**Background**

We sell metal construction sets online to families with children from seven years. We want a new set that builds one humanoid robot, carrying a blaster on its right arm, a shield on its left and a pair of missiles over each shoulder. It has no power and is posed by hand. Most returns of such toys come from limbs that droop and from pieces bent or scratched in the post. We expect to sell 20,000 sets a year.

**Goals**

- The robot stands 220 mm tall to the top of its head, within 5 mm.
- Joints stay where a child puts them: a knee under 0.2 N m, an elbow under 0.05 N m.
- Travel: knee 80°, elbow 80°, shoulder 30° outward, missiles from level to upright.
- The joints still hold after 1,000 movements, or can be reset with the set's own tools.
- With straight legs it stands on a 5° slope, whatever its arms and missiles do.
- At least two thirds of the metal pieces, fasteners aside, are useful in other builds.

**Constraints**

- It must join our existing sets: holes on a 10 mm grid, M4 screws, and nuts 7 mm across flats.
- The tools in the box are a screwdriver with a 3 mm blade and flat spanners.
- The built robot weighs no more than 600 g.
- The set ships as loose pieces. None may be longer than 125 mm, the length of our tray.
- A boxed set survives a 0.8 m drop with no piece bent.
- It is used indoors, and must pass EN 71-1 and ASTM F963, sharp edges included.

**Design reasoning**

## What posing asks of the joints

The brief gives 0.2 N m at a knee and 0.05 at an elbow. A shoulder sees less: the left arm, about 73 g, held 60 mm out, gives 0.04 N m. The harder case is a child who holds the torso and feet and bends both knees at once. If each knee slips at 0.3 N m, 0.6 N m passes through the waist, and nothing there may fold first.

## Hinges that do not droop

| Choice | Taken | Rejected, and why |
|---|---|---|
| Hinge clamp | a short screw for each pair of lapped cheeks | one screw through the whole fork: the cheeks fold first |
| Limb | two angle girders closed into a square | flat strip: bends under 0.3 N m |
| Torso | two plates tied 12.3 mm apart | one plate: folds at the waist |
| Limb ends | snap pins | screws: their nuts would be inside a closed limb |

Each limb hinge is a fork lapped by a wider fork or by two strips. At a knee, one screw through everything would have to bend free cheeks 0.76 mm thick. The thigh fork's cheek yields beside its pin hole, 10 mm away, at 0.55 mm³ × 200 MPa / 10 mm = 11 N. The shin strip, free for 5.25 mm, yields at 0.96 × 200 / 5.25 = 37 N. Even 48 N, at a friction of 0.18, would hold only 2 × 0.18 × 48 N × 6.4 mm = 110 N mm, well below 200.

So each pair of cheeks gets its own M4 × 6 screw, which presses only those two sheets together. At 130 N a knee holds 2 × 0.18 × 130 × 6.4 = 300 N mm. At 60 N the elbows, shoulders and wrist hold 140 N mm. The 6.4 mm adds the mean radii of the cheeks' contact and of the screw head, since both slip.

A plain nut could walk loose as the limb moves. I use a nylon cap nut with a 3.2 mm square hole, in which the screw forms a tight thread. Both screws point the same way, so one cap sits between the cheeks. The 9.28 mm there takes a 5.8 cap and a 1.9 head with 1.6 to spare. The inner screw is set through the opposite 4.3 mm hole, which the 3 mm blade passes. The other is set from outside and takes up wear.

A tab on the shin channel meets the end of the thigh's front girder when the knee is straight. It acts 5.8 mm ahead of the axis, so 0.3 N m puts 52 N on it.

## Limbs a child can close

A flat strip has 5.7 mm left beside its hole, and 0.3 N m would stress it to about 550 MPa. Two angle girders make a square limb 12.3 mm across instead. The child fills it while it is open, then closes it on long screws.

The fork in each end is 10.8 mm wide, as is the inside of the limb. Two snap pins hold it. At 52 N across the pair, each carries 26 N on a core of 7.3 mm², or 3.6 MPa. Separate prongs only keep the pin in.

## Torso and hips as one box

Through its lowest holes the front plate has 18.5 mm of metal left. Alone, it would see 600 N mm / 1.8 mm³ = 330 MPa and fold. With a back plate tied on, the sheets' middles are 13.1 mm apart and carry 46 N each, about 3 MPa at that row.

The back plate runs down to the thighs' upper tie screws, and is 109.8 mm long. Reaching the lower ones, 20 mm further down, would break the 125 mm limit. In front, the thigh covers are screwed to the pelvis plate, so they carry load too.

## Feet, weapons and pods

Each foot touches the floor up to 26.5 mm behind the ankle and 31.9 ahead, and the legs stand 40 apart.

Three nuts hold each heel's angle 9.6 mm off its fork, on an M4 × 16 screw set from inside the fork. With the angle flat on the fork the heel would end at 16.9 mm, and the robot would tip backward at an estimated 3 to 4° with arms and pods thrown back. Even with the centre of mass at the very top, the missing 2° takes only 222 × (tan 5° − tan 3°) = 7.8 mm. The longer heels draw that centre back by less than 0.5 mm, so at least 9.1 is gained.

The blaster is eight rollers between two crowns of angles on an M4 × 58 stud. The shield stands off its spine on nuts.

Both missile pods turn on one M4 × 78 stud. A pod weighs about 14 g and needs only 0.003 N m, so here the forks' cheeks can be the springs. They are set by finger to about 10 N, close to where a cheek starts to yield; a spanner would fold them.

## Pieces and how they are made

A set holds 87 sheet pieces, so 1.7 million a year. That calls for dies rather than laser cutting. Flat pieces are pierced and blanked in one stroke; bent ones are pierced, trimmed, folded and parted in progressive dies. Both ask for one sheet thickness, one hole size, and holes clear of the bends.

| Pieces | Material | Process |
|---|---|---|
| Girders, channels, strips, torso and back plates | DC01 steel, 0.76 mm | stamped, painted black |
| Forks and angles | DC01 steel, 0.76 mm | stamped, zinc plated |
| Armour, shield, squares, discs | DC01 steel, 0.76 mm | stamped, painted yellow |
| Rollers, shoulder pads, missiles | PP | injection moulded |
| Cap nuts | PA6 | injection moulded |
| Snap pins | acetal | injection moulded |
| Screws, studs, nuts | steel, zinc plated | bought; the screws' 6.2 mm heads are made to order |

Tumbling takes the burr off the sheet pieces. The back plate would bend in the tumbler, so it is brushed. Steel rollers would add about 62 g (32 × 280 mm³ × 6.95 mg/mm³), nearly all the margin under 600 g, so they are PP.

## Building and resetting

1. Build shins and feet, then close the thighs and join the knees.
2. Build the front of the torso with collar, head and armour while the back is open.
3. Screw on the legs. Lay the loaded back plate on eight long screws and close it with eight nuts from outside.
4. Add the arms, shoulder pads and pods.

Fixed screws get about 0.5 N m, 0.2 where they bear on plastic, and only 0.08 at the missiles. There are no cables. A loose limb hinge is reset at its outer screw.

## Check against the brief

| Target | Verdict |
|---|---|
| 220 mm tall, within 5 | met: 222.1 |
| Knee 0.2 N m, elbow 0.05 | 0.30 and 0.14 calculated; to be tested: friction, and the clamp force left once the nylon has crept, as a knee needs 87 of its 130 N |
| Travel | met: knee 90°, elbow 91° (the left one with its wrist straight), shoulder 38°, pods 133° |
| 1,000 movements | to be tested; every hinge can be reset |
| 5° slope in any arm pose | met by calculation: the heels gain at least 9.1 mm where 7.8 is enough; to be tested |
| Two thirds reusable | met: 71 of 87, leaving out the torso and back plates, foot strips and shaped armour |
| Grid, M4, kit tools | met, except for one 15 mm spacing in the foot strips, four holes in each disc that lie off the square grid, and the back plate's pod hole, 1 mm off it; each piece still joins by its other holes, so may these stay? The buyer must say before dies are ordered |
| 600 g | budget 500; the sub-assemblies add up to about 536; to be weighed |
| No piece over 125 mm | met: 109.8 |
| 0.8 m drop, EN 71-1, ASTM F963 | to be tested; the packing that must keep pieces from bending or scratching in the post has yet to be designed |

Before release the robot must stand on a 5° slope with arms and pods thrown back.

These weak spots stay open:
- An arm forced past its travel bends its shoulder fork or flange from an estimated 9 N at the elbow. Both need thicker sheet, despite the wish for one thickness, before dies are ordered.
- A knee forced by the instep plate bends that plate's angle, whose bend must be stiffened too.
- The limb hinges have no spring, so worn paint and creeping nylon must be taken up by hand.
- Moving one pod may turn the other unless a finger holds it. The brief wants joints to stay put, so each pod needs a stud of its own, which isn't in the model yet.

design.py (build123d, millimetres) builds the pieces and their assembly, and ends with product, the parts list, where each made piece names the folder of its shop programs. Its other words: bodies: what moves as one, the first standing still; joins: how the copies of a body hold; joints: a tree, each at 0 in the pose drawn; stops: copies that meet at the end of a range; order: each copy with the way it comes from, and how far; show: about six seconds of the product at work; yearly: how many are made in a year; spec: the ratings, loads, sizes and flows of such a product; drives: what moves each axis. Part 1 of 2:

FILE: design.py
"""Humanoid of a metal construction kit: perforated steel on a 10 mm grid, M4 screws, posed by hand. It faces -y; +x is its left."""

from collections import defaultdict
from math import cos, radians, sin, sqrt, tan

from build123d import *


# The kit's system
PITCH = 10
SHEET = 0.76  # 22 gauge strip
BEND_R = 0.5
WIDTH = 10  # of strips, forks and angles
HOLE = 4.3  # clearance for M4 (ISO 273, fine series)
REACH = 5.4  # from a hole to the inside of the next wall
FLANGE_EDGE = 4.6  # from a girder's holes to its free edge
GIRDER_END = 4.75  # from a girder's last hole to its end
CORNER_R = 2.5
BOX = REACH + SHEET  # from a limb's axis to its outer faces
FORK_W = 2 * REACH  # over the cheeks: it fits into a limb
FORK_EAR_W = 6  # two ears make its back fill the limb the other way; with the pins' cores they leave it under 1 degree of play
WIDE_FORK_W = 2 * BOX  # it laps over a fork
FORK_LENGTH = BOX + PITCH  # from a fork's back to its end holes
GIRDER_HOLES = 5
CHANNEL_HOLES = 4  # the channel inside the shin
STOP_W, STOP_L, STOP_R = 6.8, 2 * (PITCH - GIRDER_END), 0.5  # its tab, which butts on the thigh when the knee is straight
BACK_W, BACK_FLANGE_HOLES = 50, 2  # the back plate over the two flanges that carry the shoulders
ANGLE_ROOT, ANGLE_LEG, ANGLE_SLOT = 5.8, 15.3, (5.6, 10.3)  # hole to bend, slotted leg, the slot's two centres
OBTUSE_BEND = 60
SHORT_STRIP = [k * PITCH for k in range(4)]
FLANK_STRIP = [k * PITCH for k in range(6)]
LONG_STRIP = [k * PITCH for k in range(-3, 4)]
FOOT_STRIP = [-PITCH, 0, 15, 25]  # forward from the ankle
SQUARE_SIDE = 20
DIAGONAL = PITCH * sqrt(2)
DISC_D = 30
DISC_HOLES = [(0, 0)] + [(PITCH * sin(radians(turn)), PITCH * cos(radians(turn))) for turn in range(0, 360, 60)]

# Fasteners, all M4 x 0.7 (ISO 261)
THREAD, THREAD_PITCH, THREAD_LEAD = 4, 0.7, 0.45
SCREW_HEAD_D, SCREW_HEAD_H, SCREW_DOME_R = 6.2, 1.9, 1.2  # a toy screw's small head, headed to order; no ISO size
RECESS_SPAN, RECESS_W, RECESS_DEPTH = 4, 0.9, 1.7
CROSS_TURN = 30
TIE, LONG_TIE = 18, 22  # screws that pass right through a limb or the torso
SCREW_LENGTHS, PIVOT_SCREW_LENGTHS = (6, 8, 10, 12, 16, TIE, LONG_TIE), (6, 10)
BLASTER_STUD, POD_STUD = 58, 78
NUT_FLATS, NUT_H, NUT_CHAMFER = 7, 3.2, 0.45  # ISO 4032

# Roller
DRAFT = 1
ROLLER_D, ROLLER_L, ROLLER_BORE = 11.6, 4, 4.2
ROLLER_ROOT_D, ROLLER_ROOT_W, ROLLER_LIP, ROLLER_EDGE_R = 8.8, 0.6, 1.1, 0.4  # the groove and its two lips
ROLLER_HUB_D, ROLLER_RIM_D, ROLLER_RECESS, ROLLER_RECESS_SLOPE = 7, 9.6, 0.5, 0.2  # the ring sunk into each face

# Cap nut
CAP_D, CAP_L, CAP_EDGE_R = 9.2, 5.8, 0.5
CAP_SQUARE = 0.8 * THREAD  # the screw forms its thread in the four flats only, with about 0.1 N m; in nylon 4.5 mm of it strip at about 750 N

# Snap pin
PIN_HEAD_D, PIN_HEAD_H, PIN_HEAD_R = 8.3, 3, 0.4
PIN_CROSS, PIN_CROSS_W, PIN_CROSS_DEPTH = 5.6, 0.6, 0.4
PIN_D, PIN_CORE_L, PIN_CORE_LEAD, PIN_WEB = 4.25, 2.4, 0.3, 1.4  # a stiff core of H section fills both holes and takes the shear
PIN_PRONG_W, PIN_GAP = 1.5, 0.6  # two prongs stand free in the core's notches and only keep the pin in
PIN_L, PIN_ROOT, PIN_ROOT_R = 3.4, 1.8, 0.25  # they start deep in the head, and bend 0.24 over 3.6 mm: 2.4% of strain
PIN_BARB_D, PIN_BARB_LAND, PIN_TIP_D, PIN_RAMP = 4.75, 0.2, 3.9, 40  # in with about 5 N, out with about 12
PIN_GRIP = 2 * SHEET  # the ramps start here, and take up the paint and the sheets' tolerance
PIN_CREST = PIN_GRIP + (PIN_BARB_D - PIN_D) / 2 / tan(radians(PIN_RAMP))

# Shoulder pad, about its screw; y runs up the slope
PAD_WALL, PAD_FACE, PAD_DEPTH = 1.6, 3.4, 2.6
PAD_EDGE_R, PAD_CORNER_R = 0.8, 1.8
PAD_FACE_PLAN = (7, 12.5, -21.5, 10.5, 2)  # top, half width there, bottom, half width there, bulge of the lower edge
PAD_RIM_PLAN = (13, 17.5, -22.5, 12.5, 2)
PAD_RIM_SIDE = [(15, 0.2), (8, 0.2), (4.5, -2.4), (-27, 0.8)]  # the rim's height along the pad
PAD_SINK_D, PAD_LAND_D = 8.4, 11  # the screw's recess, and the plain ring round it
PAD_BOSS_D, PAD_BOSS_DRAFT, PAD_SEAT = 10, 5, 1.9
PAD_GROOVES, PAD_GROOVE_PITCH = 7, 3.8
PAD_GROOVE_L, PAD_GROOVE_W, PAD_GROOVE_DEPTH = 17, 1.2, 0.4

# Twin missile, about its clamp screw; y runs to the noses
MISSILE_D, MISSILE_SPACING = 7.2, 13.4
MISSILE_TAIL, MISSILE_SHOULDER, MISSILE_NOSE = -8, 38, 58
MISSILE_TAIL_CONE, MISSILE_TIP_R, MISSILE_TIP_ROUND = 0.3, 1.6, 0.8
MISSILE_SEAT, MISSILE_SEAT_D = 3.2, ROLLER_D + 0.2  # the flat that the roller lies on
FIN_STATIONS = (-7.5, 29)
FIN_ROOT, FIN_CHORD, FIN_T = 2.6, 7.5, 1.6
FIN_SPAN, FIN_TIP, FIN_TIP_T, FIN_RAKE = 7.6, 2.4, 1.3, 0.3
CORE_W, CORE_OFFSET, CORE_TOP, CORE_RUN = 1.3, 1.65, 1.2, (-5.5, 38)  # slots that hollow each body from below
NOSE_CORE_W, NOSE_CORE_TOP, NOSE_CORE_RUN = 2.2, 0.8, (39.5, 53)
EYE_D = 7.4  # a boss round the clamp screw, from the square up to the roller's hub: 100 N press it with 4 MPa
PYLON_AT, PYLON_W, PYLON_L, PYLON_H, PYLON_WALL = 26, 8, 8, 6.5, 1.5
PEG_D, PEG_L, PEG_TIP_D, PEG_TIP_L = 4, 4, 3.4, 3  # a split peg, which this model leaves free
PEG_LIP_D, PEG_LIP_L, PEG_SLIT, PEG_SLIT_L = 3.8, 1.4, 1, 5

# Heights and places on the robot
ANKLE_Z, KNEE_Z, THIGH_Z, HIP_Z, WAIST_Z, CHEST_Z, COLLAR_Z = 5, 45, 75, 105, 135, 175, 185
BELT_Z = HIP_Z + PITCH  # the torso's lowest row of holes
LEG_X, SHOULDER_BOLT_X = 20, 30
FRONT_Y = -BOX  # inside of the torso's front plate
SPINE_Y = FRONT_Y + REACH
BACK_Y = BOX + SHEET  # outside of the back plate, which lies on the thighs
TOP_Z = COLLAR_Z + BOX + SHEET
SHOULDER_Y, SHOULDER_Z = BACK_Y + REACH, CHEST_Z
SHOULDER_X = BACK_W / 2 + FORK_LENGTH
UPPER_ARM = (GIRDER_HOLES + 1) * PITCH
FOREARM = 2 * FORK_LENGTH + ROLLER_L  # elbow to wrist, and wrist to shield
POD_Y, POD_Z = BACK_Y + FORK_LENGTH, 184
POD_X = WIDE_FORK_W + 3 * ROLLER_L + NUT_H
FLANK_SLANT, FLANK_SLOT = 11, 9.1
BARREL_ROLLERS, CAGE_BARS, CAGE_CLOCK = 8, 4, 0
BLASTER_GRIP = 3 * NUT_H + (2 * CAGE_BARS + 1) * SHEET + BARREL_ROLLERS * ROLLER_L
INSTEP_SLOT = 6

# The pose, in degrees
RIGHT, LEFT = -1, 1
SIDE = {RIGHT: "right", LEFT: "left"}
ARM_SWING = {RIGHT: 7, LEFT: 12}
ARM_LIFT = {RIGHT: 11, LEFT: 12}
ELBOW_BEND = {RIGHT: 91, LEFT: 82}
POD_TILT = {RIGHT: 12, LEFT: 5}
FOREARM_TWIST, WRIST_BEND, SHIELD_ROLL, SHIELD_TURN = 30, 95, 6, -2

# Travel from that pose, in degrees; each end is where two pieces meet
KNEE_RANGE = [0, 90]
SHOULDER_RANGE = {side: [-1 - ARM_LIFT[side], 27] for side in SIDE}
ELBOW_RANGE = {side: [-91 - ELBOW_BEND[side], 92 - ELBOW_BEND[side]] for side in SIDE}
WRIST_RANGE = [-205, 22]
POD_RANGE = {RIGHT: [-POD_TILT[RIGHT], 121], LEFT: [-POD_TILT[LEFT], 135]}
WRIST_STRAIGHT = {"left wrist": -WRIST_BEND}  # then the shield clears the body, and both twists of that arm go all round
ELBOW_AFTER = {RIGHT: {}, LEFT: {"after": WRIST_STRAIGHT}}


def both_sides(half):
    """The corners of a symmetric outline, from those on one side."""
    return half + [(-x, *rest) for x, *rest in reversed(half) if x]


def mirrored(windows):
    return windows + [[(-x, *rest) for x, *rest in reversed(window)] for window in windows]


def rounded(corners, radius):
    return [(x, y, radius) for x, y in corners]


# Plates: corners as (x, y, radius), about the lowest screw row unless said
WINDOW_R = 0.4
TORSO = both_sides([(15, -5, 2), (25, 65, 2)])
TORSO_HOLES = [(x * PITCH, y * PITCH) for y in range(7) for x in range(-2, 3) if abs(x) < 2 or y == 6]
# The back plate lies along x. One edge of it, from between the two legs that reach down the thighs up to the flange
BACK_EDGE = [(-19, 15, 1.5), (-35, 15, 4), (-35, 25, 4), (-16, 25, 4), (-9, 12, 1.5), (-5, 12, 1), (-5, 15, 1.5), (CHEST_Z - GIRDER_END - BELT_Z, 23, 0)]
BACK_FLANGE_AT = (CHEST_Z + COLLAR_Z) / 2 - BELT_Z
BACK_HOLES = [(y, x) for x, y in TORSO_HOLES] + [(POD_Z - BELT_Z, 0)] + [(z - BELT_Z, side * x) for side in SIDE for x, z in ((PITCH, COLLAR_Z), (2 * PITCH, COLLAR_Z), (LEG_X, THIGH_Z + PITCH))]
PELVIS = both_sides([(25, -4.7, 2), (25, 5, 2), (15, 15, 2)])
PELVIS_HOLES = [(x * PITCH, 0) for x in (-2, -1, 1, 2)] + [(-PITCH, PITCH), (PITCH, PITCH)]
CHEST = [(-15, -9, 2.5), (-8, -12, 8), (2, -12, 8), (15, -7, 2.5), (15, 16, 2.5), (-15, 16, 2.5)]
CHEST_HOLES = [(0, 0), (-PITCH, PITCH)]
ABDOMEN = both_sides([(10.5, -24.7, 1.5), (31.5, 27.3, 1), (21.5, 23.4, 10), (10.5, 23.4, 10), (3.5, 26.5, 8)])
ABDOMEN_HOLES = [(0, 0), (-PITCH, PITCH), (PITCH, PITCH)]
VENTS = mirrored([rounded([(24.8 - 3.3 * k, 19.8 - 8.3 * k), (17.5 - inner, 17 - 8.3 * k - sag), (16 - inner, 13.6 - 8.3 * k - sag), (23.4 - 3.3 * k, 16.4 - 8.3 * k)], WINDOW_R) for k, inner, sag in ((0, 0, 0), (1, 2.2, 0), (2, 8.2, 0.6))])
THIGH = [(-5, -5, 2), (5, -5, 2), (9, 3, 4), (9, 28, 4), (5, 35, 4), (5, 44.8, 2), (-15, 44.8, 2), (-15, 35, 3), (-9, 25, 4), (-9, 3, 4)]
THIGH_HOLES = [(0, 0), (0, 2 * PITCH), (0, 4 * PITCH), (-PITCH, 4 * PITCH)]
SHIN = both_sides([(4.5, -4.8, 2), (12, 3, 2.5), (12, 22, 2.5), (7, 27.7, 2.5), (7, 37, 1.5)])
SHIN_HOLES = [(0, 0), (0, 2 * PITCH)]
SQUARE = rounded([(0, -SQUARE_SIDE / sqrt(2) + DIAGONAL / 2), (SQUARE_SIDE / sqrt(2), DIAGONAL / 2), (0, SQUARE_SIDE / sqrt(2) + DIAGONAL / 2), (-SQUARE_SIDE / sqrt(2), DIAGONAL / 2)], CORNER_R)
SQUARE_HOLES = [(0, 0), (DIAGONAL / 2, DIAGONAL / 2), (0, DIAGONAL), (-DIAGONAL / 2, DIAGONAL / 2)]
MASK = both_sides([(3.9, -23.2, 0.6), (4.7, -21.7, 0.6), (8.8, -19.4, 1), (9, -17.3, 0.5), (10, -16.4, 0.5), (10, -13, 0.6), (12, -10.8, 0.8), (12, -8.4, 0.8), (10, -5.8, 0.6),
                   (10, 3, 0.4), (9, 3.5, 0.4), (8.9, 5.6, 0.6), (7.4, 5.6, 0.6), (7.2, 1.9, 0.4), (4.8, 3.5, 3), (2.7, 4, 0.4), (1.8, 6.8, 0.6)])
MASK_HOLES = [(0, 0)]
MASK_WINDOWS = mirrored([rounded([(1.7, -7.5), (6.4, -8.4), (6.4, -5.1), (1.7, -5.1)], 0.7)]) + [rounded(both_sides([(half - 0.5, top - 1.6), (half, top)]), WINDOW_R) for half, top in ((4.1, -12.4), (3.1, -15.5), (2.2, -18.6))]
SHIELD = both_sides([(0, -36.3, 5), (24.6, -24, 17), (24.6, 27.4, 3), (11.6, 34.7, 4)])  # about its middle
SHIELD_HOLES = [(0, LONG_STRIP[0]), (0, LONG_STRIP[-1])]
SHIELD_WINDOWS = [rounded(corners, WINDOW_R) for corners in [
    both_sides([(0, 10.6), (3.9, 7.6), (3.9, 21.2), (0, 24.2)]),
    both_sides([(0, 0.4), (1.8, -0.8), (3.6, 1.3), (2.5, 4), (2.9, 6.1), (0, 8.2)]),
    both_sides([(0, -15.5), (3.4, -13.4), (11.2, -13.4), (11.2, -5.3), (5.5, -9.5)]),
    both_sides([(0, -23.7), (3.8, -20.8), (3.8, -15.3), (0, -18)]),
    *mirrored([
        [(6.2, 3), (11.2, 7.6), (11.2, 11.3), (15, 13.9), (15, 10), (18, 7.6), (18, 23.2), (6.2, 13.6)],
        [(1.2, -7.7), (4.5, -7.7), (4.5, -4.8), (14.7, 3.4), (18, 1.2), (18, 4.8), (14.7, 7.4), (1.2, -3.6)],
        [(13.2, -13.9), (18, -17.6), (18, -1.4), (14.7, 0.9), (13.2, -0.6)],
        [(5.8, -19.8), (11.8, -15.2), (7.2, -15.2), (5.8, -16.4)]])]]


def outline(corners):
    """A sketch through corners (x, y, radius)."""
    with BuildSketch() as sketch:
        Polygon(*[(x, y) for x, y, _ in corners], align=None)
        for x, y, radius in corners:
            if radius:
                fillet(sketch.vertices().sort_by_distance((x, y, 0))[0], radius)
    return sketch.sketch


def make_plate(corners, holes, windows=()):
    with BuildPart() as plate:
        extrude(outline(corners), SHEET, dir=(0, 0, 1))
        for window in windows:
            extrude(outline(window), SHEET, dir=(0, 0, 1), mode=Mode.SUBTRACT)
        with Locations(*holes):
            Hole(HOLE / 2)
    return plate.part


def make_torso_plate():
    return make_plate(TORSO, TORSO_HOLES)


def make_pelvis_plate():
    return make_plate(PELVIS, PELVIS_HOLES)


def make_chest_plate():
    return make_plate(CHEST, CHEST_HOLES)


def make_abdomen_plate():
    return make_plate(ABDOMEN, ABDOMEN_HOLES, VENTS)


def make_thigh_plate():
    return make_plate(THIGH, THIGH_HOLES)


def make_shin_plate():
    return make_plate(SHIN, SHIN_HOLES)


def make_square():
    return make_plate(SQUARE, SQUARE_HOLES)


def make_mask():
    return make_plate(MASK, MASK_HOLES, MASK_WINDOWS)


def make_shield():
    return make_plate(SHIELD, SHIELD_HOLES, SHIELD_WINDOWS)


def make_disc():
    with BuildPart() as disc:
        with BuildSketch():
            Circle(DISC_D / 2)
        extrude(amount=SHEET)
        with Locations(*DISC_HOLES):
            Hole(HOLE / 2)
    return disc.part


def make_strip(holes):
    with BuildPart() as strip:
        with BuildSketch():
            with Locations((0, (holes[0] + holes[-1]) / 2)):
                SlotCenterToCenter(holes[-1] - holes[0], WIDTH, rotation=90)
        extrude(amount=SHEET)
        with Locations(*[(0, y) for y in holes]):
            Hole(HOLE / 2)
    return strip.part


def make_short_strip():
    return make_strip(SHORT_STRIP)


def make_flank_strip():
    return make_strip(FLANK_STRIP)


def make_long_strip():
    return make_strip(LONG_STRIP)


def make_foot_strip():
    return make_strip(FOOT_STRIP)


# Bent pieces lie with the outside of their base on z = 0, and their legs fold up about x.
def row(count):
    return [(k - (count - 1) / 2) * PITCH for k in range(count)]


def girder_length(count):
    return (count - 1) * PITCH + 2 * GIRDER_END


def bend_axis(root):
    return Axis((0, root, SHEET + BEND_R), (1, 0, 0))


def bend_section(root, width):
    with BuildSketch(Plane.XZ.offset(-root)) as section:
        Rectangle(width, SHEET, align=(Align.CENTER, Align.MIN))
    return section.sketch


def leg_plane(root, angle):
    """The outside of a leg that is folded up at y = root; y runs along the leg from the end of the bend."""
    turn, outside = radians(angle), BEND_R + SHEET
    return Plane((0, root + outside * sin(turn), outside * (1 - cos(turn))), x_dir=(1, 0, 0), z_dir=(0, -sin(turn), cos(turn)))


def tongue(length):
    """A leg with a round end, from y = 0 to length."""
    with BuildSketch() as leg:
        Rectangle(WIDTH, length - WIDTH / 2, align=(Align.CENTER, Align.MIN))
        with Locations((0, length - WIDTH / 2)):
            Circle(WIDTH / 2)
        with Locations((0, 0)):
            Rectangle(WIDTH, WIDTH, align=(Align.CENTER, Align.MAX), mode=Mode.SUBTRACT)
    return leg.sketch


def flange(count):
    """A girder's flange with its holes, from the end of the bend at y = 0."""
    half, edge = girder_length(count) / 2, REACH - BEND_R + FLANGE_EDGE
    with BuildSketch() as side:
        add(outline([(-half, 0, 0), (half, 0, 0), (half, edge, CORNER_R), (-half, edge, CORNER_R)]))
        with Locations(*[(x, REACH - BEND_R) for x in row(count)]):
            Circle(HOLE / 2, mode=Mode.SUBTRACT)
    return side.sketch


def make_u(width, cheek_holes, ears=False):
    root, holes = width / 2 - SHEET - BEND_R, [REACH - BEND_R + k * PITCH for k in range(cheek_holes)]
    with BuildPart() as bracket:
        with BuildSketch():
            Rectangle(WIDTH, 2 * root)
            if ears:
                Rectangle(width, FORK_EAR_W)
            Circle(HOLE / 2, mode=Mode.SUBTRACT)
        extrude(amount=SHEET)
        revolve(bend_section(root, WIDTH), bend_axis(root), 90)
        with BuildSketch(leg_plane(root, 90)):
            add(tongue(holes[-1] + WIDTH / 2))
            with Locations(*[(0, y) for y in holes]):
                Circle(HOLE / 2, mode=Mode.SUBTRACT)
        extrude(amount=SHEET)
        mirror(about=Plane.XZ)
    return bracket.part


def make_fork():
    return make_u(FORK_W, 2, ears=True)


def make_wide_fork():
    return make_u(WIDE_FORK_W, 2)


def make_short_fork():
    return make_u(WIDE_FORK_W, 1)


def make_back_plate():
    root, length = BACK_W / 2 - SHEET - BEND_R, girder_length(BACK_FLANGE_HOLES)
    low, top = BACK_FLANGE_AT - length / 2, BACK_FLANGE_AT + length / 2
    edge = BACK_EDGE + [(low, root, 0), (top, root, 0)]
    with BuildPart() as shoulder:
        revolve(bend_section(root, length), bend_axis(root), 90)
        with BuildSketch(leg_plane(root, 90)):
            add(flange(BACK_FLANGE_HOLES))
        extrude(amount=SHEET)
    with BuildPart() as back:
        with Locations((BACK_FLANGE_AT, 0, 0)):
            add(shoulder.part)
        mirror(about=Plane.XZ)
        add(make_plate([(x, -y, radius) for x, y, radius in edge] + edge[::-1], BACK_HOLES))
    return back.part


def make_girder():
    root = REACH - BEND_R
    with BuildPart() as girder:
        with BuildSketch():
            with Locations(Pos(0, root) * Rot(0, 0, 180)):
                add(flange(GIRDER_HOLES))
        extrude(amount=SHEET)
        revolve(bend_section(root, girder_length(GIRDER_HOLES)), bend_axis(root), 90)
        with BuildSketch(leg_plane(root, 90)):
            add(flange(GIRDER_HOLES))
        extrude(amount=SHEET)
    return girder.part


def make_shin_channel():
    root, length = FORK_W / 2 - SHEET - BEND_R, girder_length(CHANNEL_HOLES)
    with BuildPart() as channel:
        with BuildSketch() as web:
            Rectangle(length, 2 * root)
            with Locations((length / 2, 0)):
                Rectangle(STOP_L, STOP_W, align=(Align.MIN, Align.CENTER))
            fillet(web.vertices().group_by(Axis.X)[1].sort_by(Axis.Y)[1:3], STOP_R)
            with Locations(*[(x, 0) for x in row(CHANNEL_HOLES)]):
                Circle(HOLE / 2, mode=Mode.SUBTRACT)
        extrude(amount=SHEET)
        revolve(bend_section(root, length), bend_axis(root), 90)
        with BuildSketch(leg_plane(root, 90)):
            add(flange(CHANNEL_HOLES))
        extrude(amount=SHEET)
        mirror(about=Plane.XZ)
    return channel.part


def make_angle(bend):
    with BuildPart() as angle:
        with BuildSketch():
            with Locations(Pos(0, ANGLE_ROOT) * Rot(0, 0, 180)):
                add(tongue(ANGLE_ROOT + WIDTH / 2))
            Circle(HOLE / 2, mode=Mode.SUBTRACT)
        extrude(amount=SHEET)
        revolve(bend_section(ANGLE_ROOT, WIDTH), bend_axis(ANGLE_ROOT), bend)
        with BuildSketch(leg_plane(ANGLE_ROOT, bend)):
            add(tongue(ANGLE_LEG))
            with Locations((0, sum(ANGLE_SLOT) / 2)):
                SlotCenterToCenter(ANGLE_SLOT[1] - ANGLE_SLOT[0], HOLE, rotation=90, mode=Mode.SUBTRACT)
        extrude(amount=SHEET)
    return angle.part


def make_right_angle():
    return make_angle(90)


def make_obtuse_angle():
    return make_angle(OBTUSE_BEND)


def make_roller():
    bore, hub, rim, root, outer = (d / 2 for d in (ROLLER_BORE, ROLLER_HUB_D, ROLLER_RIM_D, ROLLER_ROOT_D, ROLLER_D))
    half = [(bore, 0, 0), (hub, 0, 0), (hub + ROLLER_RECESS_SLOPE, ROLLER_RECESS, 0), (rim - ROLLER_RECESS_SLOPE, ROLLER_RECESS, 0), (rim, 0, 0),
            (outer, 0, ROLLER_EDGE_R), (outer, ROLLER_LIP, ROLLER_EDGE_R), (root, (ROLLER_L - ROLLER_ROOT_W) / 2, 0)]
    with BuildPart() as roller:
        with BuildSketch(Plane.XZ):
            add(outline(half + [(r, ROLLER_L - z, edge) for r, z, edge in reversed(half)]))
        revolve(axis=Axis.Z)
    return roller.part


def make_cap_nut():
    """The screw forms its own thread in the flanks of the square hole, so the cap does not work loose."""
    with BuildPart() as cap:
        with BuildSketch():
            Circle(CAP_D / 2)
        extrude(amount=CAP_L, taper=DRAFT)
        fillet(cap.edges().filter_by(GeomType.CIRCLE), CAP_EDGE_R)
        with BuildSketch():
            Rectangle(CAP_SQUARE, CAP_SQUARE)
        extrude(amount=CAP_L, taper=DRAFT / 2, mode=Mode.SUBTRACT)
    return cap.part


def pin_prongs():
    """Two prongs that hang from the floors of the head's pockets; each is thinner where it passes the sheets."""
    back, barb = PIN_WEB / 2 + PIN_GAP, PIN_BARB_D / 2
    with BuildPart() as prongs:
        with BuildSketch(Plane.XZ):
            Polygon((0, -PIN_L), (PIN_TIP_D / 2, -PIN_L), (barb, -PIN_CREST - PIN_BARB_LAND), (barb, -PIN_CREST), (PIN_D / 2, -PIN_GRIP), (PIN_D / 2, 0), (barb, 0), (barb, PIN_ROOT), (0, PIN_ROOT), align=None)
        revolve(axis=Axis.Z)
        Box(PIN_PRONG_W, PIN_HEAD_D, 2 * PIN_L, mode=Mode.INTERSECT)
        Box(PIN_HEAD_D, 2 * back, 2 * PIN_L, mode=Mode.SUBTRACT)
    return prongs.part


def make_snap_pin():
    """The head stands on z = 0; the core passes two sheets, and the prongs' barbs catch behind them."""
    head, core = PIN_HEAD_D / 2, PIN_D / 2
    inner, outer = PIN_WEB / 2, PIN_BARB_D / 2 + PIN_GAP
    with BuildPart() as pin:
        with BuildSketch(Plane.XZ):
            add(outline([(0, -PIN_CORE_L, 0), (core - PIN_CORE_LEAD, -PIN_CORE_L, 0), (core, 2 * PIN_CORE_LEAD - PIN_CORE_L, 0), (core, 0, 0),
                         (head, 0, 0), (head - PIN_HEAD_H * tan(radians(DRAFT)), PIN_HEAD_H, PIN_HEAD_R), (0, PIN_HEAD_H, 0)]))
        revolve(axis=Axis.Z)
        with BuildSketch(Plane.XY.offset(PIN_ROOT)):
            with GridLocations(0, inner + outer, 1, 2):
                Rectangle(PIN_PRONG_W + 2 * PIN_GAP, outer - inner)
        extrude(amount=-PIN_ROOT - PIN_L, mode=Mode.SUBTRACT)
        add(pin_prongs())
        floors = pin.faces().filter_by(Plane.XY).filter_by_position(Axis.Z, PIN_ROOT - 0.01, PIN_ROOT + 0.01)
        fillet([edge for floor in floors for edge in floor.edges()], PIN_ROOT_R)
        with BuildSketch(Plane.XY.offset(PIN_HEAD_H)):
            Rectangle(PIN_CROSS, PIN_CROSS_W, rotation=CROSS_TURN)
            Rectangle(PIN_CROSS_W, PIN_CROSS, rotation=CROSS_TURN)
        extrude(amount=-PIN_CROSS_DEPTH, mode=Mode.SUBTRACT)
    return pin.part


def pad_plan(plan, z, inset=0):
    top, top_half, bottom, bottom_half, bulge = plan
    corners = [(inset - bottom_half, bottom + inset), (inset - top_half, top - inset), (top_half - inset, top - inset), (bottom_half - inset, bottom + inset)]
    with BuildSketch(Plane.XY.offset(z)) as level:
        with BuildLine():
            Polyline(*corners)
            ThreePointArc(corners[-1], (0, bottom - bulge + inset), corners[0])
        make_face()
        fillet(level.vertices(), PAD_CORNER_R - inset / 2)
    return level.sketch


def pad_room():
    """The hollow under the pad's face."""
    with BuildPart() as room:
        loft([pad_plan(PAD_RIM_PLAN, -PAD_DEPTH - 1, PAD_WALL - 0.2), pad_plan(PAD_FACE_PLAN, PAD_FACE - PAD_WALL, PAD_WALL / 2)], ruled=True)
    return room.part


def pad_underside(reach):
    """All that lies below the pad's rim."""
    (_, top), (_, bottom) = PAD_RIM_SIDE[0], PAD_RIM_SIDE[-1]
    with BuildPart() as below:
        with BuildSketch(Plane.YZ):
            Polygon((reach, top), *PAD_RIM_SIDE, (-reach, bottom), (-reach, -reach), (reach, -reach), align=None)
        extrude(amount=reach, both=True)
    return below.part


def make_shoulder_pad():
    with BuildPart() as pad:
        loft([pad_plan(PAD_RIM_PLAN, -PAD_DEPTH), pad_plan(PAD_FACE_PLAN, PAD_FACE)], ruled=True)
        fillet(pad.edges().group_by(Axis.Z)[-1], PAD_EDGE_R)
        add(pad_room(), mode=Mode.SUBTRACT)
        add(pad_underside(40), mode=Mode.SUBTRACT)
        with BuildSketch(Plane.XY.offset(PAD_FACE)):
            with Locations(*[(0, (1 - k) * PAD_GROOVE_PITCH) for k in range(PAD_GROOVES)]):
                SlotOverall(PAD_GROOVE_L, PAD_GROOVE_W)
            Circle(PAD_LAND_D / 2, mode=Mode.SUBTRACT)
        extrude(amount=-PAD_GROOVE_DEPTH, mode=Mode.SUBTRACT)
        with BuildSketch():
            Circle(PAD_BOSS_D / 2)
        extrude(amount=PAD_FACE - PAD_WALL, taper=-PAD_BOSS_DRAFT)
        with Locations((0, 0, PAD_FACE)):
            CounterBoreHole(HOLE / 2, PAD_SINK_D / 2, PAD_FACE - PAD_SEAT)
    return pad.part


def missile_cores():
    """The slots beside each body's keel and in its nose, open downward."""
    start, end = CORE_RUN
    with BuildPart() as cores:
        with BuildSketch(Plane.XY.offset(CORE_TOP)):
            with GridLocations(MISSILE_SPACING, 0, 2, 1), GridLocations(2 * CORE_OFFSET, 0, 2, 1), Locations((0, (start + end) / 2)):
                Rectangle(CORE_W, end - start)
        extrude(amount=-CORE_TOP - MISSILE_D / 2, taper=-DRAFT)
        start, end = NOSE_CORE_RUN
        with BuildSketch(Plane.XY.offset(NOSE_CORE_TOP)):
            with GridLocations(MISSILE_SPACING, 0, 2, 1), Locations((0, (start + end) / 2)):
                Rectangle(NOSE_CORE_W, end - start)
        extrude(amount=-NOSE_CORE_TOP - MISSILE_D / 2, taper=-DRAFT)
    return cores.part


def pylon_core():
    """The pocket in the top of the pylon."""
    with BuildPart() as core:
        with BuildSketch(Plane.XY):
            with Locations((0, PYLON_AT)):
                Rectangle(PYLON_W - 2 * PYLON_WALL, PYLON_L - 2 * PYLON_WALL)
        extrude(amount=PYLON_WALL - PYLON_H, taper=DRAFT)
    return core.part


def fin_section(station, rise, chord, thickness):
    with BuildSketch(Plane.XY.offset(rise)) as section:
        with Locations((0, station + chord / 2)):
            RectangleRounded(thickness, chord, thickness / 3)
    return section.sketch


def make_twin_missile():
    radius, centre = MISSILE_D / 2, MISSILE_SPACING / 2
    with BuildPart() as missile:
        with BuildSketch():
            with BuildLine():
                Polyline((MISSILE_TIP_R - MISSILE_TIP_ROUND, MISSILE_NOSE), (0, MISSILE_NOSE), (0, MISSILE_TAIL), (radius / 2, MISSILE_TAIL), (radius, MISSILE_TAIL + MISSILE_TAIL_CONE), (radius, MISSILE_SHOULDER))
                ogive = TangentArc((radius, MISSILE_SHOULDER), (MISSILE_TIP_R, MISSILE_NOSE - MISSILE_TIP_ROUND), tangent=(0, 1))
                RadiusArc(ogive @ 1, (MISSILE_TIP_R - MISSILE_TIP_ROUND, MISSILE_NOSE), -MISSILE_TIP_ROUND * 1.1)
            make_face()
        revolve(axis=Axis.Y)
        for station in FIN_STATIONS:
            fin = loft([fin_section(station, FIN_ROOT, FIN_CHORD, FIN_T), fin_section(station + FIN_RAKE, FIN_SPAN, FIN_TIP, FIN_TIP_T)], ruled=True, mode=Mode.PRIVATE)
            with Locations(*[Rot(0, turn, 0) for turn in range(0, 360, 90)]):
                add(fin)
        split(bisect_by=Plane.YZ.offset(-centre))
    with BuildPart() as pair:
        with Locations((centre, 0, 0)):
            add(missile.part)
        mirror(about=Plane.YZ)
        for height in (MISSILE_SEAT, -radius):
            with BuildSketch():
                Circle(EYE_D / 2)
            extrude(amount=height, taper=DRAFT)
        Hole(HOLE / 2)
        with BuildSketch():
            with Locations((0, PYLON_AT)):
                Rectangle(PYLON_W, PYLON_L)
        extrude(amount=-PYLON_H, taper=DRAFT)
        with BuildSketch(Plane.XY.offset(-PYLON_H)):
            with Locations((0, PYLON_AT)):
                Circle(PEG_D / 2)
        extrude(amount=-PEG_L, taper=DRAFT)
        with BuildSketch(Plane.XY.offset(-PYLON_H - PEG_L)):
            with Locations((0, PYLON_AT)):
                Circle(PEG_TIP_D / 2)
        extrude(amount=-PEG_TIP_L, taper=DRAFT)
        with Locations((0, PYLON_AT, -PYLON_H - PEG_L - PEG_TIP_L)):
            Cone(PEG_TIP_D / 2, PEG_LIP_D / 2, PEG_LIP_L / 2, align=(Align.CENTER, Align.CENTER, Align.MIN))
            with Locations((0, 0, PEG_LIP_L / 2)):
                Cone(PEG_LIP_D / 2, PEG_TIP_D / 2 - 0.1, PEG_LIP_L / 2, align=(Align.CENTER, Align.CENTER, Align.MIN))
        with BuildSketch(Plane.XY.offset(PEG_SLIT_L - PYLON_H - PEG_L - PEG_TIP_L)):
            with Locations((0, PYLON_AT)):
                Rectangle(2 * PEG_D, PEG_SLIT)
        extrude(amount=-PEG_SLIT_L, taper=-DRAFT, mode=Mode.SUBTRACT)
        with BuildSketch(Plane.XY.offset(MISSILE_SEAT)):
            Circle(MISSILE_SEAT_D / 2)
        extrude(amount=radius / 4, mode=Mode.SUBTRACT)
        add(missile_cores(), mode=Mode.SUBTRACT)
        add(pylon_core(), mode=Mode.SUBTRACT)
    return pair.part


def make_screw(length):
    with BuildPart() as screw:
        with BuildSketch(Plane.XZ):
            add(outline([(0, -length, 0), (THREAD / 2 - THREAD_LEAD, -length, 0), (THREAD / 2, THREAD_LEAD - length, 0), (THREAD / 2, 0, 0), (SCREW_HEAD_D / 2, 0, 0), (SCREW_HEAD_D / 2, SCREW_HEAD_H, SCREW_DOME_R), (0, SCREW_HEAD_H, 0)]))
        revolve(axis=Axis.Z)
        for turn in (CROSS_TURN, CROSS_TURN + 90):
            with BuildSketch(Plane.XZ.rotated((0, 0, turn))):
                Polygon((-RECESS_W / 2, SCREW_HEAD_H - RECESS_DEPTH), (RECESS_W / 2, SCREW_HEAD_H - RECESS_DEPTH), (RECESS_SPAN / 2, SCREW_HEAD_H), (-RECESS_SPAN / 2, SCREW_HEAD_H), align=None)
            extrude(amount=RECESS_W / 2, both=True, mode=Mode.SUBTRACT)
    return screw.part


def make_stud(length):
    with BuildPart() as stud:
        Cylinder(THREAD / 2, length, align=(Align.CENTER, Align.CENTER, Align.MAX))
        chamfer(stud.edges().filter_by(GeomType.CIRCLE), THREAD_LEAD)
    return stud.part


def make_nut():
    """Its flats face y."""
    corner, flat = NUT_FLATS / sqrt(3), NUT_FLATS / 2
    with BuildPart() as nut:
        with BuildSketch():
            RegularPolygon(corner, 6)
        extrude(amount=NUT_H)
        with BuildSketch(Plane.XZ):
            Polygon((THREAD / 2, 0), (flat - 0.1, 0), (corner + 0.1, NUT_CHAMFER), (corner + 0.1, NUT_H - NUT_CHAMFER), (flat - 0.1, NUT_H), (THREAD / 2, NUT_H), align=None)
        revolve(axis=Axis.Z, mode=Mode.INTERSECT)
    return nut.part


# Putting it together. The kit's own tools are a screwdriver with a 3 mm blade, which passes a hole, and flat spanners of 1 mm sheet
X, Y, Z = Vector(1, 0, 0), Vector(0, 1, 0), Vector(0, 0, 1)
CLEAR = 30  # a move that takes a piece clear of its neighbours
INSIDE_LIFT = SCREW_LENGTHS[0] + 0.3  # and one that frees a short screw between a fork's cheeks
NUT_LIFT = 4.3  # and one that frees a nut from a screw's end
places, bodies, joins, joints, stops = defaultdict(list), defaultdict(list, torso=[]), [], [], []


def on(at, out, along):
    """A piece at that point, with its z out and its y along."""
    return Location(Plane(Vector(at), x_dir=along.cross(out), z_dir=out))


def numbers(vector):
    return [round(v, 4) for v in vector]


def last(piece):
    return f"{piece}-{len(places[piece])}"


def depth(body):
    """The number of joints between the torso and that body."""
    return next((1 + depth(joint["on"]) for joint in joints if joint["moves"] == body), 0)


class Build:
    """A sub-assembly: it records each copy's place, body and way in. Points and directions are in its own frame."""

    def __init__(self, name, body="torso", frame=Location()):
        self.name, self.body, self.frame, self.steps = name, body, frame, []

    def beyond(self, body, frame):
        """The same sub-assembly, carried on past a joint."""
        further = Build(self.name, body, frame)
        further.steps = self.steps
        return further

    def point(self, at):
        return (self.frame * Pos(Vector(at))).position

    def way(self, move):
        return self.point(move) - self.frame.position

    def step(self, name, moves):
        path = {"path": [numbers(self.way(move)) for move in moves]} if moves else {}
        self.steps.append({"put": [name], **path})

    def put(self, piece, at, out, along, *moves):
        """moves: the way back out, from its place."""
        places[piece].append(self.frame * on(at, out, along))
        copy = last(piece)
        bodies[self.body].append(copy)
        self.step(copy, moves)
        return copy

    def fit(self, other, *moves):
        self.steps.append({"group": other.name, "steps": other.steps})
        self.step("@" + other.name, moves)

    def stack(self, pieces, at, out, along):
        """Threads pieces on one after the other, and gives the point on top of the last."""
        for piece in pieces:
            self.put(piece, at, out, along, out * 2 * CLEAR)
            at += out * {"Roller": ROLLER_L, "Nut": NUT_H, "Cap nut": CAP_L}.get(piece, SHEET)
        return at

    def bolt(self, head, out, along, grip, length=6, nut="Nut", nut_way=None, screw_way=None):
        """A screw whose head bears at that point, through grip, into a nut. A nut with a way of its own is slid in first and the screw driven into it."""
        seat = Vector(head) - out * grip
        if nut_way:
            self.put(nut, seat, -out, along, *nut_way)
        self.put(f"{'Screw' if nut == 'Nut' else 'Pivot screw'} M4x{length}", head, out, along, *(screw_way or [out * (length + CLEAR)]))
        if not nut_way:
            self.put(nut, seat, -out, along, -out * CLEAR)

    def tie(self, head, out, along, grip, far, length=TIE):
        """A long screw, locked by a nut behind grip. A second nut is run on to far from the head: the closing piece lies on that, under a third nut outside."""
        self.bolt(head, out, along, grip, length)
        self.put("Nut", Vector(head) - out * (far - NUT_H), -out, along, -out * CLEAR)

    def pin(self, head, out, along, *sheets):
        pin = self.put("Snap pin", head, out, along, out * CLEAR)
        joins.extend([pin, sheet, "snap"] for sheet in sheets)  # the barbs catch the inner sheet only; the outer lies under the head

    def pivot(self, toward, free):
        """Two screws through the frame's origin that point the same way, each with a cap that presses its pair of cheeks together. free: the open side of the fork.

        The first screw is set first: the kit's 3 mm blade reaches it through the far cheeks' hole, and fingers hold its cap outside.
        The second is driven from outside, its cap pinched through the fork's open sides; it is the one that takes up wear, and comes out to reach the first.
        """
        self.bolt(toward * (REACH - SHEET), -toward, Z, 2 * SHEET, nut="Cap nut", screw_way=[-toward * INSIDE_LIFT, free * CLEAR])
        self.bolt(-toward * BOX, -toward, Z, 2 * SHEET, nut="Cap nut", nut_way=[free * CLEAR])

    def hinge(self, name, parent, axis, travel, holds_by, **more):
        """travel: None if it turns all round."""
        limits = {"range": travel} if travel else {}
        joints.append({"name": name, "type": "hinge", "on": parent, "moves": self.body, "at": numbers(self.frame.position), "axis": numbers(self.way(axis)), **limits, "holds_by": holds_by, **more})


def slot_of(place, bend, along):
    """A point in an angle's slot, on the outside of that leg, and the leg's outward and lengthwise directions."""
    leg = Plane(place * leg_plane(ANGLE_ROOT, bend).location)
    return leg.origin + leg.y_dir * along, -leg.z_dir, leg.y_dir


def build_heel(side, reach):
    """A fork with an obtuse angle that slopes toward the shin. Three nuts hold the angle off the fork, so that the robot does not tip back.

    The screw is set from inside the fork, before the heel joins the shin.
    """
    heel = Build(f"{SIDE[side]} heel", f"{SIDE[side]} shin", Pos(side * LEG_X, 0, ANKLE_Z))
    back = Y * (reach + BOX)
    heel.fork = heel.put("Wide fork", back, -Y, X)
    heel.put("Screw M4x16", back - Y * SHEET, -Y, Z, -Y * CLEAR)
    outside = heel.stack(["Nut"] * 3, back, Y, Z) + Y * SHEET
    heel.put("Obtuse angle", outside, -Y, Z, Y * CLEAR)
    heel.stack(["Nut"], outside, Y, Z)
    return heel


def build_toe(side, reach):
    """A fork with an obtuse angle that slopes toward the shin and carries the instep plate."""
    toe = Build(f"{SIDE[side]} toe", f"{SIDE[side]} shin", Pos(side * LEG_X, 0, ANKLE_Z))
    back = -Y * (reach + BOX)
    angle = (back - Y * SHEET, Y, Z)
    toe.put("Obtuse angle", *angle)
    toe.fork = toe.put("Wide fork", back, Y, X, -Z * CLEAR)
    toe.bolt(back - Y * SHEET, -Y, Z, 2 * SHEET, nut_way=[-Z * CLEAR])
    at, out, along = slot_of(on(*angle), OBTUSE_BEND, INSTEP_SLOT)
    toe.put("Square", at, out, along, out * CLEAR)
    toe.bolt(at + out * SHEET, out, along, 2 * SHEET, nut_way=[along * CLEAR])
    return toe


def build_shin(side):
    shin, out = Build(f"{SIDE[side]} shin", f"{SIDE[side]} shin", Pos(side * LEG_X, 0, 0)), X * side
    ankle, low, middle, high = (Z * (ANKLE_Z + k * PITCH) for k in range(CHANNEL_HOLES))
    shin.channel = channel = shin.put("Shin channel", (low + middle) / 2 - Y * BOX, Y, X)
    shin.strips = [shin.put("Short strip", low + way * REACH, way, Z, way * CLEAR) for way in (out, -out)]
    shin.bolt(shin.stack(["Roller"], middle + out * BOX, out, Z), out, Z, ROLLER_L + 2 * SHEET, 10, nut_way=[Y * CLEAR])
    for way, strip in zip((out, -out), shin.strips):
        shin.bolt(high + way * BOX, way, Z, 2 * SHEET, nut_way=[Y * CLEAR])
        shin.pin(low + way * BOX, way, Z, strip, channel)
    plate = shin.put("Shin plate", low - Y * BOX, -Y, Z, -Y * CLEAR)
    for at in (low, high):
        shin.pin(at - Y * (BOX + SHEET), -Y, Z, plate, channel)
    heel, _, arch, toe = FOOT_STRIP
    heel_end, toe_end = build_heel(side, -heel), build_toe(side, toe)
    shin.fit(heel_end, Y * CLEAR)
    soles = [shin.put("Foot strip", ankle + way * BOX, way, -Y, way * CLEAR) for way in (out, -out)]
    for way, strip in zip((out, -out), soles):
        shin.bolt(ankle + way * (BOX + SHEET), way, Y, 3 * SHEET, nut_way=[-Z * CLEAR])
        shin.pin(ankle - Y * heel + way * (BOX + SHEET), way, Z, strip, heel_end.fork)
    shin.fit(toe_end, -Y * CLEAR)
    for way, strip in zip((out, -out), soles):
        shin.bolt(ankle - Y * arch + way * (BOX + SHEET), way, Y, 2 * SHEET, nut_way=[-Z * CLEAR])
        shin.pin(ankle - Y * toe + way * (BOX + SHEET), way, Z, strip, toe_end.fork)
    return shin


def build_leg(side):
    """Two girders make the thigh, with a fork pinned into each end. The armour's screws tie them; the upper one gets its last nut with the back plate."""
    leg, out = Build(f"{SIDE[side]} leg", frame=Pos(side * LEG_X, 0, 0)), X * side
    middle, low, high = Z * THIGH_Z, Z * (THIGH_Z - 2 * PITCH), Z * (THIGH_Z + 2 * PITCH)
    front = leg.put("Girder", middle - Y * BOX, Y, out)
    leg.put("Thigh plate", middle - Z * PITCH - Y * (BOX + SHEET * (side == RIGHT)), -Y * side, Z, -Y * CLEAR)
    for rise in (-PITCH, PITCH):
        leg.tie(middle + Z * rise - Y * (BOX + SHEET), -Y, Z, 2 * SHEET, 2 * BOX)
    leg.bolt(leg.stack(["Roller"], middle + out * BOX, out, Z), out, Y, ROLLER_L + SHEET, 10)
    forks = [leg.put("Fork", at + Z * BOX, -Z, X, Y * CLEAR) for at in (low, high)]
    rear = leg.put("Girder", middle + Y * BOX, -Y, -out, Y * CLEAR)
    for at, fork in zip((low, high), forks):
        for way, girder in ((out, front), (-out, rear)):
            leg.pin(at + way * BOX, way, Z, girder, fork)
    leg.stack(["Nut"], middle - Z * PITCH + Y * BOX, Y, Z)
    shin = build_shin(side)
    leg.fit(shin, -Z * CLEAR)
    knee = leg.beyond(shin.body, leg.frame * Pos(0, 0, KNEE_Z))
    knee.pivot(out, Y)
    knee.hinge(f"{SIDE[side]} knee", "torso", X, KNEE_RANGE, [shin.strips[0], forks[0]], lifted=True)
    stops.append({"joint": f"{SIDE[side]} knee", "at": KNEE_RANGE[0], "between": [shin.channel, front]})
    return leg


def build_blaster(frame):
    """The right forearm: rollers and two crowns of angles between nuts on one stud. A cap presses the elbow fork against the first nut."""
    forearm, back = Build("blaster", "right forearm", frame), -Z * FORK_LENGTH
    forearm.fork = forearm.put("Wide fork", back, Z, X)
    blaster = forearm.beyond("blaster", frame)
    blaster.put("Blaster stud", back + Z * (SHEET + (BLASTER_STUD - BLASTER_GRIP) / 2), Z, Y, -Z * CLEAR)
    at = blaster.stack(["Nut"], back, -Z, Y)
    blaster.hinge("blaster twist", forearm.body, Z, None, [forearm.fork, last("Nut")])
    at = blaster.stack(["Nut"], at, -Z, Y)
    blaster.put("Cap nut", back + Z * SHEET, Z, Y, Z * CLEAR)
    bars = [Y.rotate(Axis.Z, CAGE_CLOCK + k * 360 / CAGE_BARS) for k in range(CAGE_BARS)]
    for bar in bars:
        at = blaster.stack(["Obtuse angle"], at, -Z, bar)
    at = blaster.stack(["Roller"] * BARREL_ROLLERS, at, -Z, Y)
    for bar in bars:
        at -= Z * SHEET
        blaster.put("Obtuse angle", at, Z, bar.rotate(Axis.Z, 180 / CAGE_BARS), -Z * CLEAR)
    blaster.stack(["Nut", "Cap nut"], at, -Z, Y)
    return forearm


def build_link(near, far, frame, axis, turn, screw_out):
    """Two forks back to back on a roller. The second twists against the first, under the friction that a cap sets."""
    link, back = Build(near, near, frame), -Z * FORK_LENGTH
    link.fork = link.put("Wide fork", back, Z, axis)
    end, grip = link.beyond(far, frame), ROLLER_L + 2 * SHEET
    far_back = end.stack(["Roller"], back, -Z, Y)
    link.end_fork = end.put("Fork", far_back, -Z, Z.cross(axis).rotate(Axis.Z, turn), -Z * CLEAR)
    end.bolt((back + far_back + screw_out * grip) / 2, screw_out, Y, grip, 10, nut="Cap nut")
    end.hinge(f"{far} twist", near, Z, None, [link.fork, last("Roller")], after=WRIST_STRAIGHT)
    return link


def build_hand(wrist):
    """The last fork holds the shield's spine; two nuts at each end keep the shield off it."""
    hand = build_link("left hand", "shield", wrist, Y, SHIELD_ROLL, -Z)
    grip = hand.beyond("shield", wrist * Pos(0, 0, -FOREARM) * Rot(0, 0, SHIELD_ROLL) * Rot(SHIELD_TURN, 0, 0))
    spine = X * (REACH - 2 * SHEET)
    grip.put("Long strip", spine, X, -Y, -Z * CLEAR)
    grip.bolt(spine, -X, Y, 2 * SHEET, screw_way=[-X * INSIDE_LIFT, -Z * CLEAR])
    shield, behind = Build("shield face", grip.body, grip.frame), spine + X * (SHEET + 2 * NUT_H)
    shield.put("Shield", behind, X, -Y)
    for _, end in SHIELD_HOLES:
        shield.put("Screw M4x12", behind + X * SHEET + Y * end, X, Y, X * CLEAR)
        shield.stack(["Nut", "Nut"], behind + Y * end, -X, Y)
    grip.fit(shield, X * CLEAR)
    for _, end in SHIELD_HOLES:
        grip.stack(["Nut"], spine + Y * end, -X, Y)
    return hand


def build_shield_arm(elbow):
    forearm = build_link("left forearm", "left cuff", elbow, X, FOREARM_TWIST, Z)
    wrist = forearm.beyond("left hand", elbow * Rot(0, 0, FOREARM_TWIST) * Pos(0, 0, -FOREARM) * Rot(0, WRIST_BEND, 0))
    hand = build_hand(wrist.frame)
    wrist.fit(hand, -Z * CLEAR)
    wrist.pivot(Y, (Z - X).normalized())
    wrist.hinge("left wrist", "left cuff", Y, WRIST_RANGE, [hand.fork, forearm.end_fork])
    return forearm


def shoulder_frame(side):
    return Pos(side * SHOULDER_X, SHOULDER_Y, SHOULDER_Z) * Rot(-ARM_SWING[side], 0, 0)


def build_arm(side):
    """The upper arm hangs along -z from the shoulder's pivot. The discs' screw ties its two girders."""
    frame, out = shoulder_frame(side) * Rot(0, -side * ARM_LIFT[side], 0), X * side
    arm = Build(f"{SIDE[side]} arm", f"{SIDE[side]} upper arm", frame)
    middle, high, low = -Z * UPPER_ARM / 2, -Z * PITCH, -Z * (UPPER_ARM - PITCH)
    front = arm.put("Girder", middle - Y * BOX, Y, out)
    arm.tie(arm.stack(["Roller", "Disc"], middle + out * BOX, out, Z), out, Y, ROLLER_L + 2 * SHEET, ROLLER_L + 2 * BOX, LONG_TIE)
    arm.fork = arm.put("Fork", high - Z * BOX, Z, Y, Y * CLEAR)
    elbow_fork = arm.put("Fork", low + Z * BOX, -Z, X, Y * CLEAR)
    rear = arm.put("Girder", middle + Y * BOX, -Y, -out, -out * CLEAR)
    for girder, face, flank in ((front, -Y, out), (rear, Y, -out)):
        arm.pin(high + face * BOX, face, Z, girder, arm.fork)
        arm.pin(low + flank * BOX, flank, Z, girder, elbow_fork)
    disc = arm.stack(["Disc"], middle - out * BOX, -out, Z)
    for rise in (-PITCH, PITCH):
        arm.pin(disc + Z * rise, -out, Z, last("Disc"), rear)
    arm.stack(["Nut"], disc, -out, Y)
    elbow = arm.beyond(f"{SIDE[side]} forearm", frame * Pos(0, 0, -UPPER_ARM) * Rot(-ELBOW_BEND[side], 0, 0))
    forearm = build_blaster(elbow.frame) if side == RIGHT else build_shield_arm(elbow.frame)
    elbow.fit(forearm, -Z * CLEAR)
    elbow.pivot(X, Y)
    elbow.hinge(f"{SIDE[side]} elbow", arm.body, -X, ELBOW_RANGE[side], [forearm.fork, elbow_fork], **ELBOW_AFTER[side])
    return arm

def build_pad(side):
    """A pad on an obtuse angle, with the screw, nut and roller that carry it."""
    pad = Build(f"{SIDE[side]} pad", frame=Pos(side * SHOULDER_BOLT_X, SPINE_Y, TOP_Z))
    top = Z * (ROLLER_L + NUT_H + SHEET)
    angle = (top, -Z, X * side)
    pad.put("Obtuse angle", *angle)
    at, out, along = slot_of(on(*angle), OBTUSE_BEND, ANGLE_SLOT[1])
    pad.put("Screw M4x12", top, Z, Y, Z * CLEAR)
    pad.stack(["Nut", "Roller"], top - Z * SHEET, -Z, Y)
    pad.put("Shoulder pad", at, out, -along, out * CLEAR)
    pad.bolt(at + out * PAD_SEAT, out, along, PAD_SEAT + SHEET, nut_way=[along * CLEAR])
    return pad


def build_front(robot):
    """The front plate with its collar and armour, built while the back is open. Six of its screws are ties for the back plate."""
    face, to_back = Y * (FRONT_Y - SHEET), 2 * BOX + SHEET
    robot.put("Torso plate", Y * FRONT_Y + Z * BELT_Z, -Y, Z)
    robot.put("Pelvis plate", Y * (FRONT_Y + SHEET) + Z * HIP_Z, -Y, Z, Y * CLEAR)
    for side in SIDE:
        robot.put("Short strip", (side * PITCH, FRONT_Y, COLLAR_Z), Y, -Z, Y * CLEAR)
        for z in (BELT_Z, CHEST_Z):
            robot.tie(face + Vector(side * PITCH, 0, z), -Y, Z, 2 * SHEET, to_back)
    robot.fit(build_collar(), Z * CLEAR)
    for side in SIDE:
        chest, origin = Build(f"{SIDE[side]} chest"), face + Vector(side * 2 * PITCH, 0, CHEST_Z)
        chest.put("Chest plate", origin - Y * (2 * NUT_H + SHEET * (side == RIGHT)), -Y * side, Z)
        holes = [origin + Vector(side * x, 0, z) for x, z in CHEST_HOLES]
        for at in holes:
            chest.bolt(at - Y * (2 * NUT_H + SHEET), -Y, Z, SHEET, 12)
            chest.stack(["Nut"], at - Y * NUT_H, Y, Z)
        robot.fit(chest, -Y * CLEAR)
        for sheets, at in enumerate(holes, 1):
            robot.stack(["Nut"], at + Y * sheets * SHEET, Y, Z)
    for x, z in ABDOMEN_HOLES:
        robot.stack(["Roller"], face + Vector(x, 0, WAIST_Z + z), -Y, Z)
    outside = robot.stack(["Abdomen plate"], face - Y * ROLLER_L + Z * WAIST_Z, -Y, Z)
    grip = ROLLER_L + 2 * SHEET
    robot.bolt(outside, -Y, Z, grip, 10)
    for side in SIDE:
        robot.tie(outside + Vector(side * PITCH, 0, PITCH), -Y, Z, grip, ROLLER_L + SHEET + to_back, LONG_TIE)


def build_collar():
    """A girder and the shoulder bar, with the head. The girder's angle is open to a socket from below."""
    collar = Build("collar")
    collar.put("Girder", Y * (FRONT_Y - SHEET) + Z * COLLAR_Z, Y, Z)
    top = collar.stack(["Long strip"], Vector(0, SPINE_Y, TOP_Z - SHEET), Z, X)
    for side in SIDE:
        collar.bolt(top + X * side * 2 * PITCH, Z, X, 2 * SHEET)
    collar.fit(build_neck(top), Z * CLEAR)
    collar.stack(["Nut"], top - Z * 2 * SHEET, -Z, Y)
    build_head(collar, top)
    return collar


def build_neck(top):
    """A nut locks the neck screw to the head's fork, which is held facing forward while the collar's nut is drawn up."""
    neck, seat = Build("neck"), top + Z * (ROLLER_L + NUT_H)
    neck.put("Fork", seat, Z, Y)
    neck.put("Screw M4x16", seat + Z * SHEET, Z, Y, Z * CLEAR)
    neck.stack(["Nut", "Roller"], seat, -Z, Y)
    return neck


def build_head(collar, top):
    """Ears and mask are screwed to the neck's fork. A pin holds the short fork, which stands on the ears."""
    seat = top + Z * (ROLLER_L + NUT_H)
    fork, ears, brow = last("Fork"), seat + Z * BOX + Y * REACH, seat + Z * FORK_LENGTH
    for side in SIDE:
        ears += Y * SHEET
        collar.put("Obtuse angle", ears, -Y, X * side, Y * CLEAR)
    collar.bolt(ears, Y, Z, 3 * SHEET, nut_way=[Z * CLEAR])
    mask, behind = Build("mask"), brow - Y * (REACH + NUT_H)
    mask.put("Mask", behind, -Y, Z)
    mask.bolt(behind - Y * SHEET, -Y, Z, SHEET, 8)
    collar.fit(mask, -Y * CLEAR)
    collar.put("Nut", brow - Y * (REACH - SHEET), Y, Z, Y * NUT_LIFT, Z * CLEAR)
    crown = collar.put("Short fork", brow + Y * BOX, -Y, X, Y * CLEAR)
    collar.pin(brow + Y * BOX, Y, Z, crown, fork)


def build_back():
    """The back plate with the shoulder forks, the pods' fork and the slanting flanks: all their nuts are set before it goes on."""
    back, inside = Build("back"), Y * (BACK_Y - SHEET)
    back.put("Back plate", inside + Z * BELT_Z, Y, X)
    back.forks = {}
    for side in SIDE:
        out, end = X * side, Vector(side * BACK_W / 2, SHOULDER_Y, SHOULDER_Z)
        back.forks[side] = back.put("Wide fork", end, out, Y.rotate(Axis.X, -ARM_SWING[side]), out * CLEAR)
        back.bolt(end + out * SHEET, out, Y, 2 * SHEET, nut_way=[Y * CLEAR])
    back.put("Wide fork", (0, BACK_Y, POD_Z), Y, X, Y * CLEAR)
    back.bolt(inside + Z * POD_Z, -Y, X, 2 * SHEET)
    for side in SIDE:
        out = (X * side).rotate(Axis.Y, side * FLANK_SLANT)
        up, screw = Z.rotate(Axis.Y, side * FLANK_SLANT), inside + Vector(side * PITCH, 0, WAIST_Z)
        hole = screw + out * (FLANK_SLOT + BEND_R + SHEET) - Y * (ANGLE_ROOT + BEND_R + SHEET)
        back.put("Right angle", hole, -out, Y, -Y * CLEAR)
        back.bolt(screw + Y * SHEET, Y, out, 2 * SHEET)
        back.put("Flank strip", hole - out * SHEET - up * PITCH, -out, up, -Y * CLEAR)
        back.bolt(hole, out, Y, 2 * SHEET, nut_way=[-Y * CLEAR])
    return back


def build_pods(robot):
    """One stud carries both pods, and lies bare between the cheeks of all three forks, which are the springs.

    Two nuts press rollers on the back's fork: by finger, half a turn each past touching. Then each cap presses a pod's fork: five sixths of a turn past touching.
    The stud may turn in its nuts with the pods, and so shifts a little; the pods' forks are sprung further than it shifts.
    """
    middle = Vector(0, POD_Y, POD_Z)
    robot.put("Pod stud", middle + X * POD_STUD / 2, X, Y, X * (POD_STUD + CLEAR))
    for side in SIDE:
        out = X * side
        robot.stack(["Roller", "Nut", "Roller", "Roller"], middle + out * BOX, out, Y)
        roller = last("Roller")
        post = Build(f"{SIDE[side]} post", f"{SIDE[side]} pod", Pos(side * POD_X, POD_Y, POD_Z) * Rot(-POD_TILT[side], 0, 0))
        fork = post.put("Wide fork", Z * FORK_LENGTH, -Z, X)
        table = post.stack(["Roller", "Square"], Z * FORK_LENGTH, Z, Y)
        post.bolt(table, Z, X, ROLLER_L + 2 * SHEET, 16)
        robot.fit(post, out * CLEAR)
        robot.stack(["Cap nut"], middle + out * (POD_X + BOX), out, Y)
        pod, axis = robot.beyond(post.body, post.frame), table + Y * DIAGONAL + Z * MISSILE_D / 2
        pod.put("Twin missile", axis, Z, -Y, Z * CLEAR)
        top = pod.stack(["Roller"], axis + Z * MISSILE_SEAT, Z, Y)
        pod.bolt(top, Z, Y, top.Z - table.Z + SHEET, 16)
        pod.hinge(pod.body, "torso", -X, POD_RANGE[side], [fork, roller])


def build_robot():
    robot = Build("robot")
    build_front(robot)
    for side in SIDE:
        robot.fit(build_leg(side), -Z * CLEAR)
        for x in (PITCH, LEG_X):
            robot.bolt((side * x, FRONT_Y - SHEET, HIP_Z), -Y, Z, 2 * SHEET)
    back = build_back()
    robot.fit(back, Y * CLEAR)
    for side in SIDE:  # eight nuts outside close torso and hips into one box
        for x, z in ((LEG_X, THIGH_Z + PITCH), (PITCH, BELT_Z), (PITCH, WAIST_Z + PITCH), (PITCH, CHEST_Z)):
            robot.stack(["Nut"], Vector(side * x, BACK_Y, z), Y, Z)
    for side in SIDE:
        arm = build_arm(side)
        shoulder = robot.beyond(arm.body, shoulder_frame(side))
        shoulder.fit(arm, X * side * 2 * CLEAR)
        robot.beyond("torso", shoulder.frame).pivot(-Y, (X * side + Z).normalized())
        shoulder.hinge(f"{SIDE[side]} shoulder", "torso", -Y * side, SHOULDER_RANGE[side], [arm.fork, back.forks[side]])
    for side in SIDE:
        robot.fit(build_pad(side), Z * CLEAR)
        robot.put("Nut", (side * SHOULDER_BOLT_X, SPINE_Y, TOP_Z - SHEET), -Z, Y, -Z * 4, Y * CLEAR)
    build_pods(robot)
    return robot


order = build_robot().steps


def copies(name, piece):
    return [place * piece for place in places[name]]


if __name__ == "__main__":
    assembly = Compound(children=[
        *copies("Torso plate", make_torso_plate()),  # Torso plate
        *copies("Back plate", make_back_plate()),  # Back plate
        *copies("Girder", make_girder()),  # Girder
        *copies("Shin channel", make_shin_channel()),  # Shin channel
        *copies("Short strip", make_short_strip()),  # Short strip
        *copies("Flank strip", make_flank_strip()),  # Flank strip
        *copies("Long strip", make_long_strip()),  # Long strip
        *copies("Foot strip", make_foot_strip()),  # Foot strip
        *copies("Fork", make_fork()),  # Fork
        *copies("Wide fork", make_wide_fork()),  # Wide fork
        *copies("Short fork", make_short_fork()),  # Short fork
        *copies("Right angle", make_right_angle()),  # Right angle
        *copies("Obtuse angle", make_obtuse_angle()),  # Obtuse angle
        *copies("Mask", make_mask()),  # Mask
        *copies("Chest plate", make_chest_plate()),  # Chest plate
        *copies("Abdomen plate", make_abdomen_plate()),  # Abdomen plate
        *copies("Pelvis plate", make_pelvis_plate()),  # Pelvis plate
        *copies("Thigh plate", make_thigh_plate()),  # Thigh plate
        *copies("Shin plate", make_shin_plate()),  # Shin plate
        *copies("Square", make_square()),  # Square
        *copies("Disc", make_disc()),  # Disc
        *copies("Shield", make_shield()),  # Shield
        *copies("Shoulder pad", make_shoulder_pad()),  # Shoulder pad
        *copies("Twin missile", make_twin_missile()),  # Twin missile
        *copies("Roller", make_roller()),  # Roller
        *copies("Cap nut", make_cap_nut()),  # Cap nut
        *copies("Snap pin", make_snap_pin()),  # Snap pin
        *copies("Screw M4x6", make_screw(6)),  # Screw M4x6
        *copies("Screw M4x8", make_screw(8)),  # Screw M4x8
        *copies("Screw M4x10", make_screw(10)),  # Screw M4x10
        *copies("Screw M4x12", make_screw(12)),  # Screw M4x12
        *copies("Screw M4x16", make_screw(16)),  # Screw M4x16
        *copies("Screw M4x18", make_screw(TIE)),  # Screw M4x18
        *copies("Screw M4x22", make_screw(LONG_TIE)),  # Screw M4x22
        *copies("Pivot screw M4x6", make_screw(6)),  # Pivot screw M4x6
        *copies("Pivot screw M4x10", make_screw(10)),  # Pivot screw M4x10
        *copies("Blaster stud", make_stud(BLASTER_STUD)),  # Blaster stud
        *copies("Pod stud", make_stud(POD_STUD)),  # Pod stud
        *copies("Nut", make_nut()),  # Nut
    ])
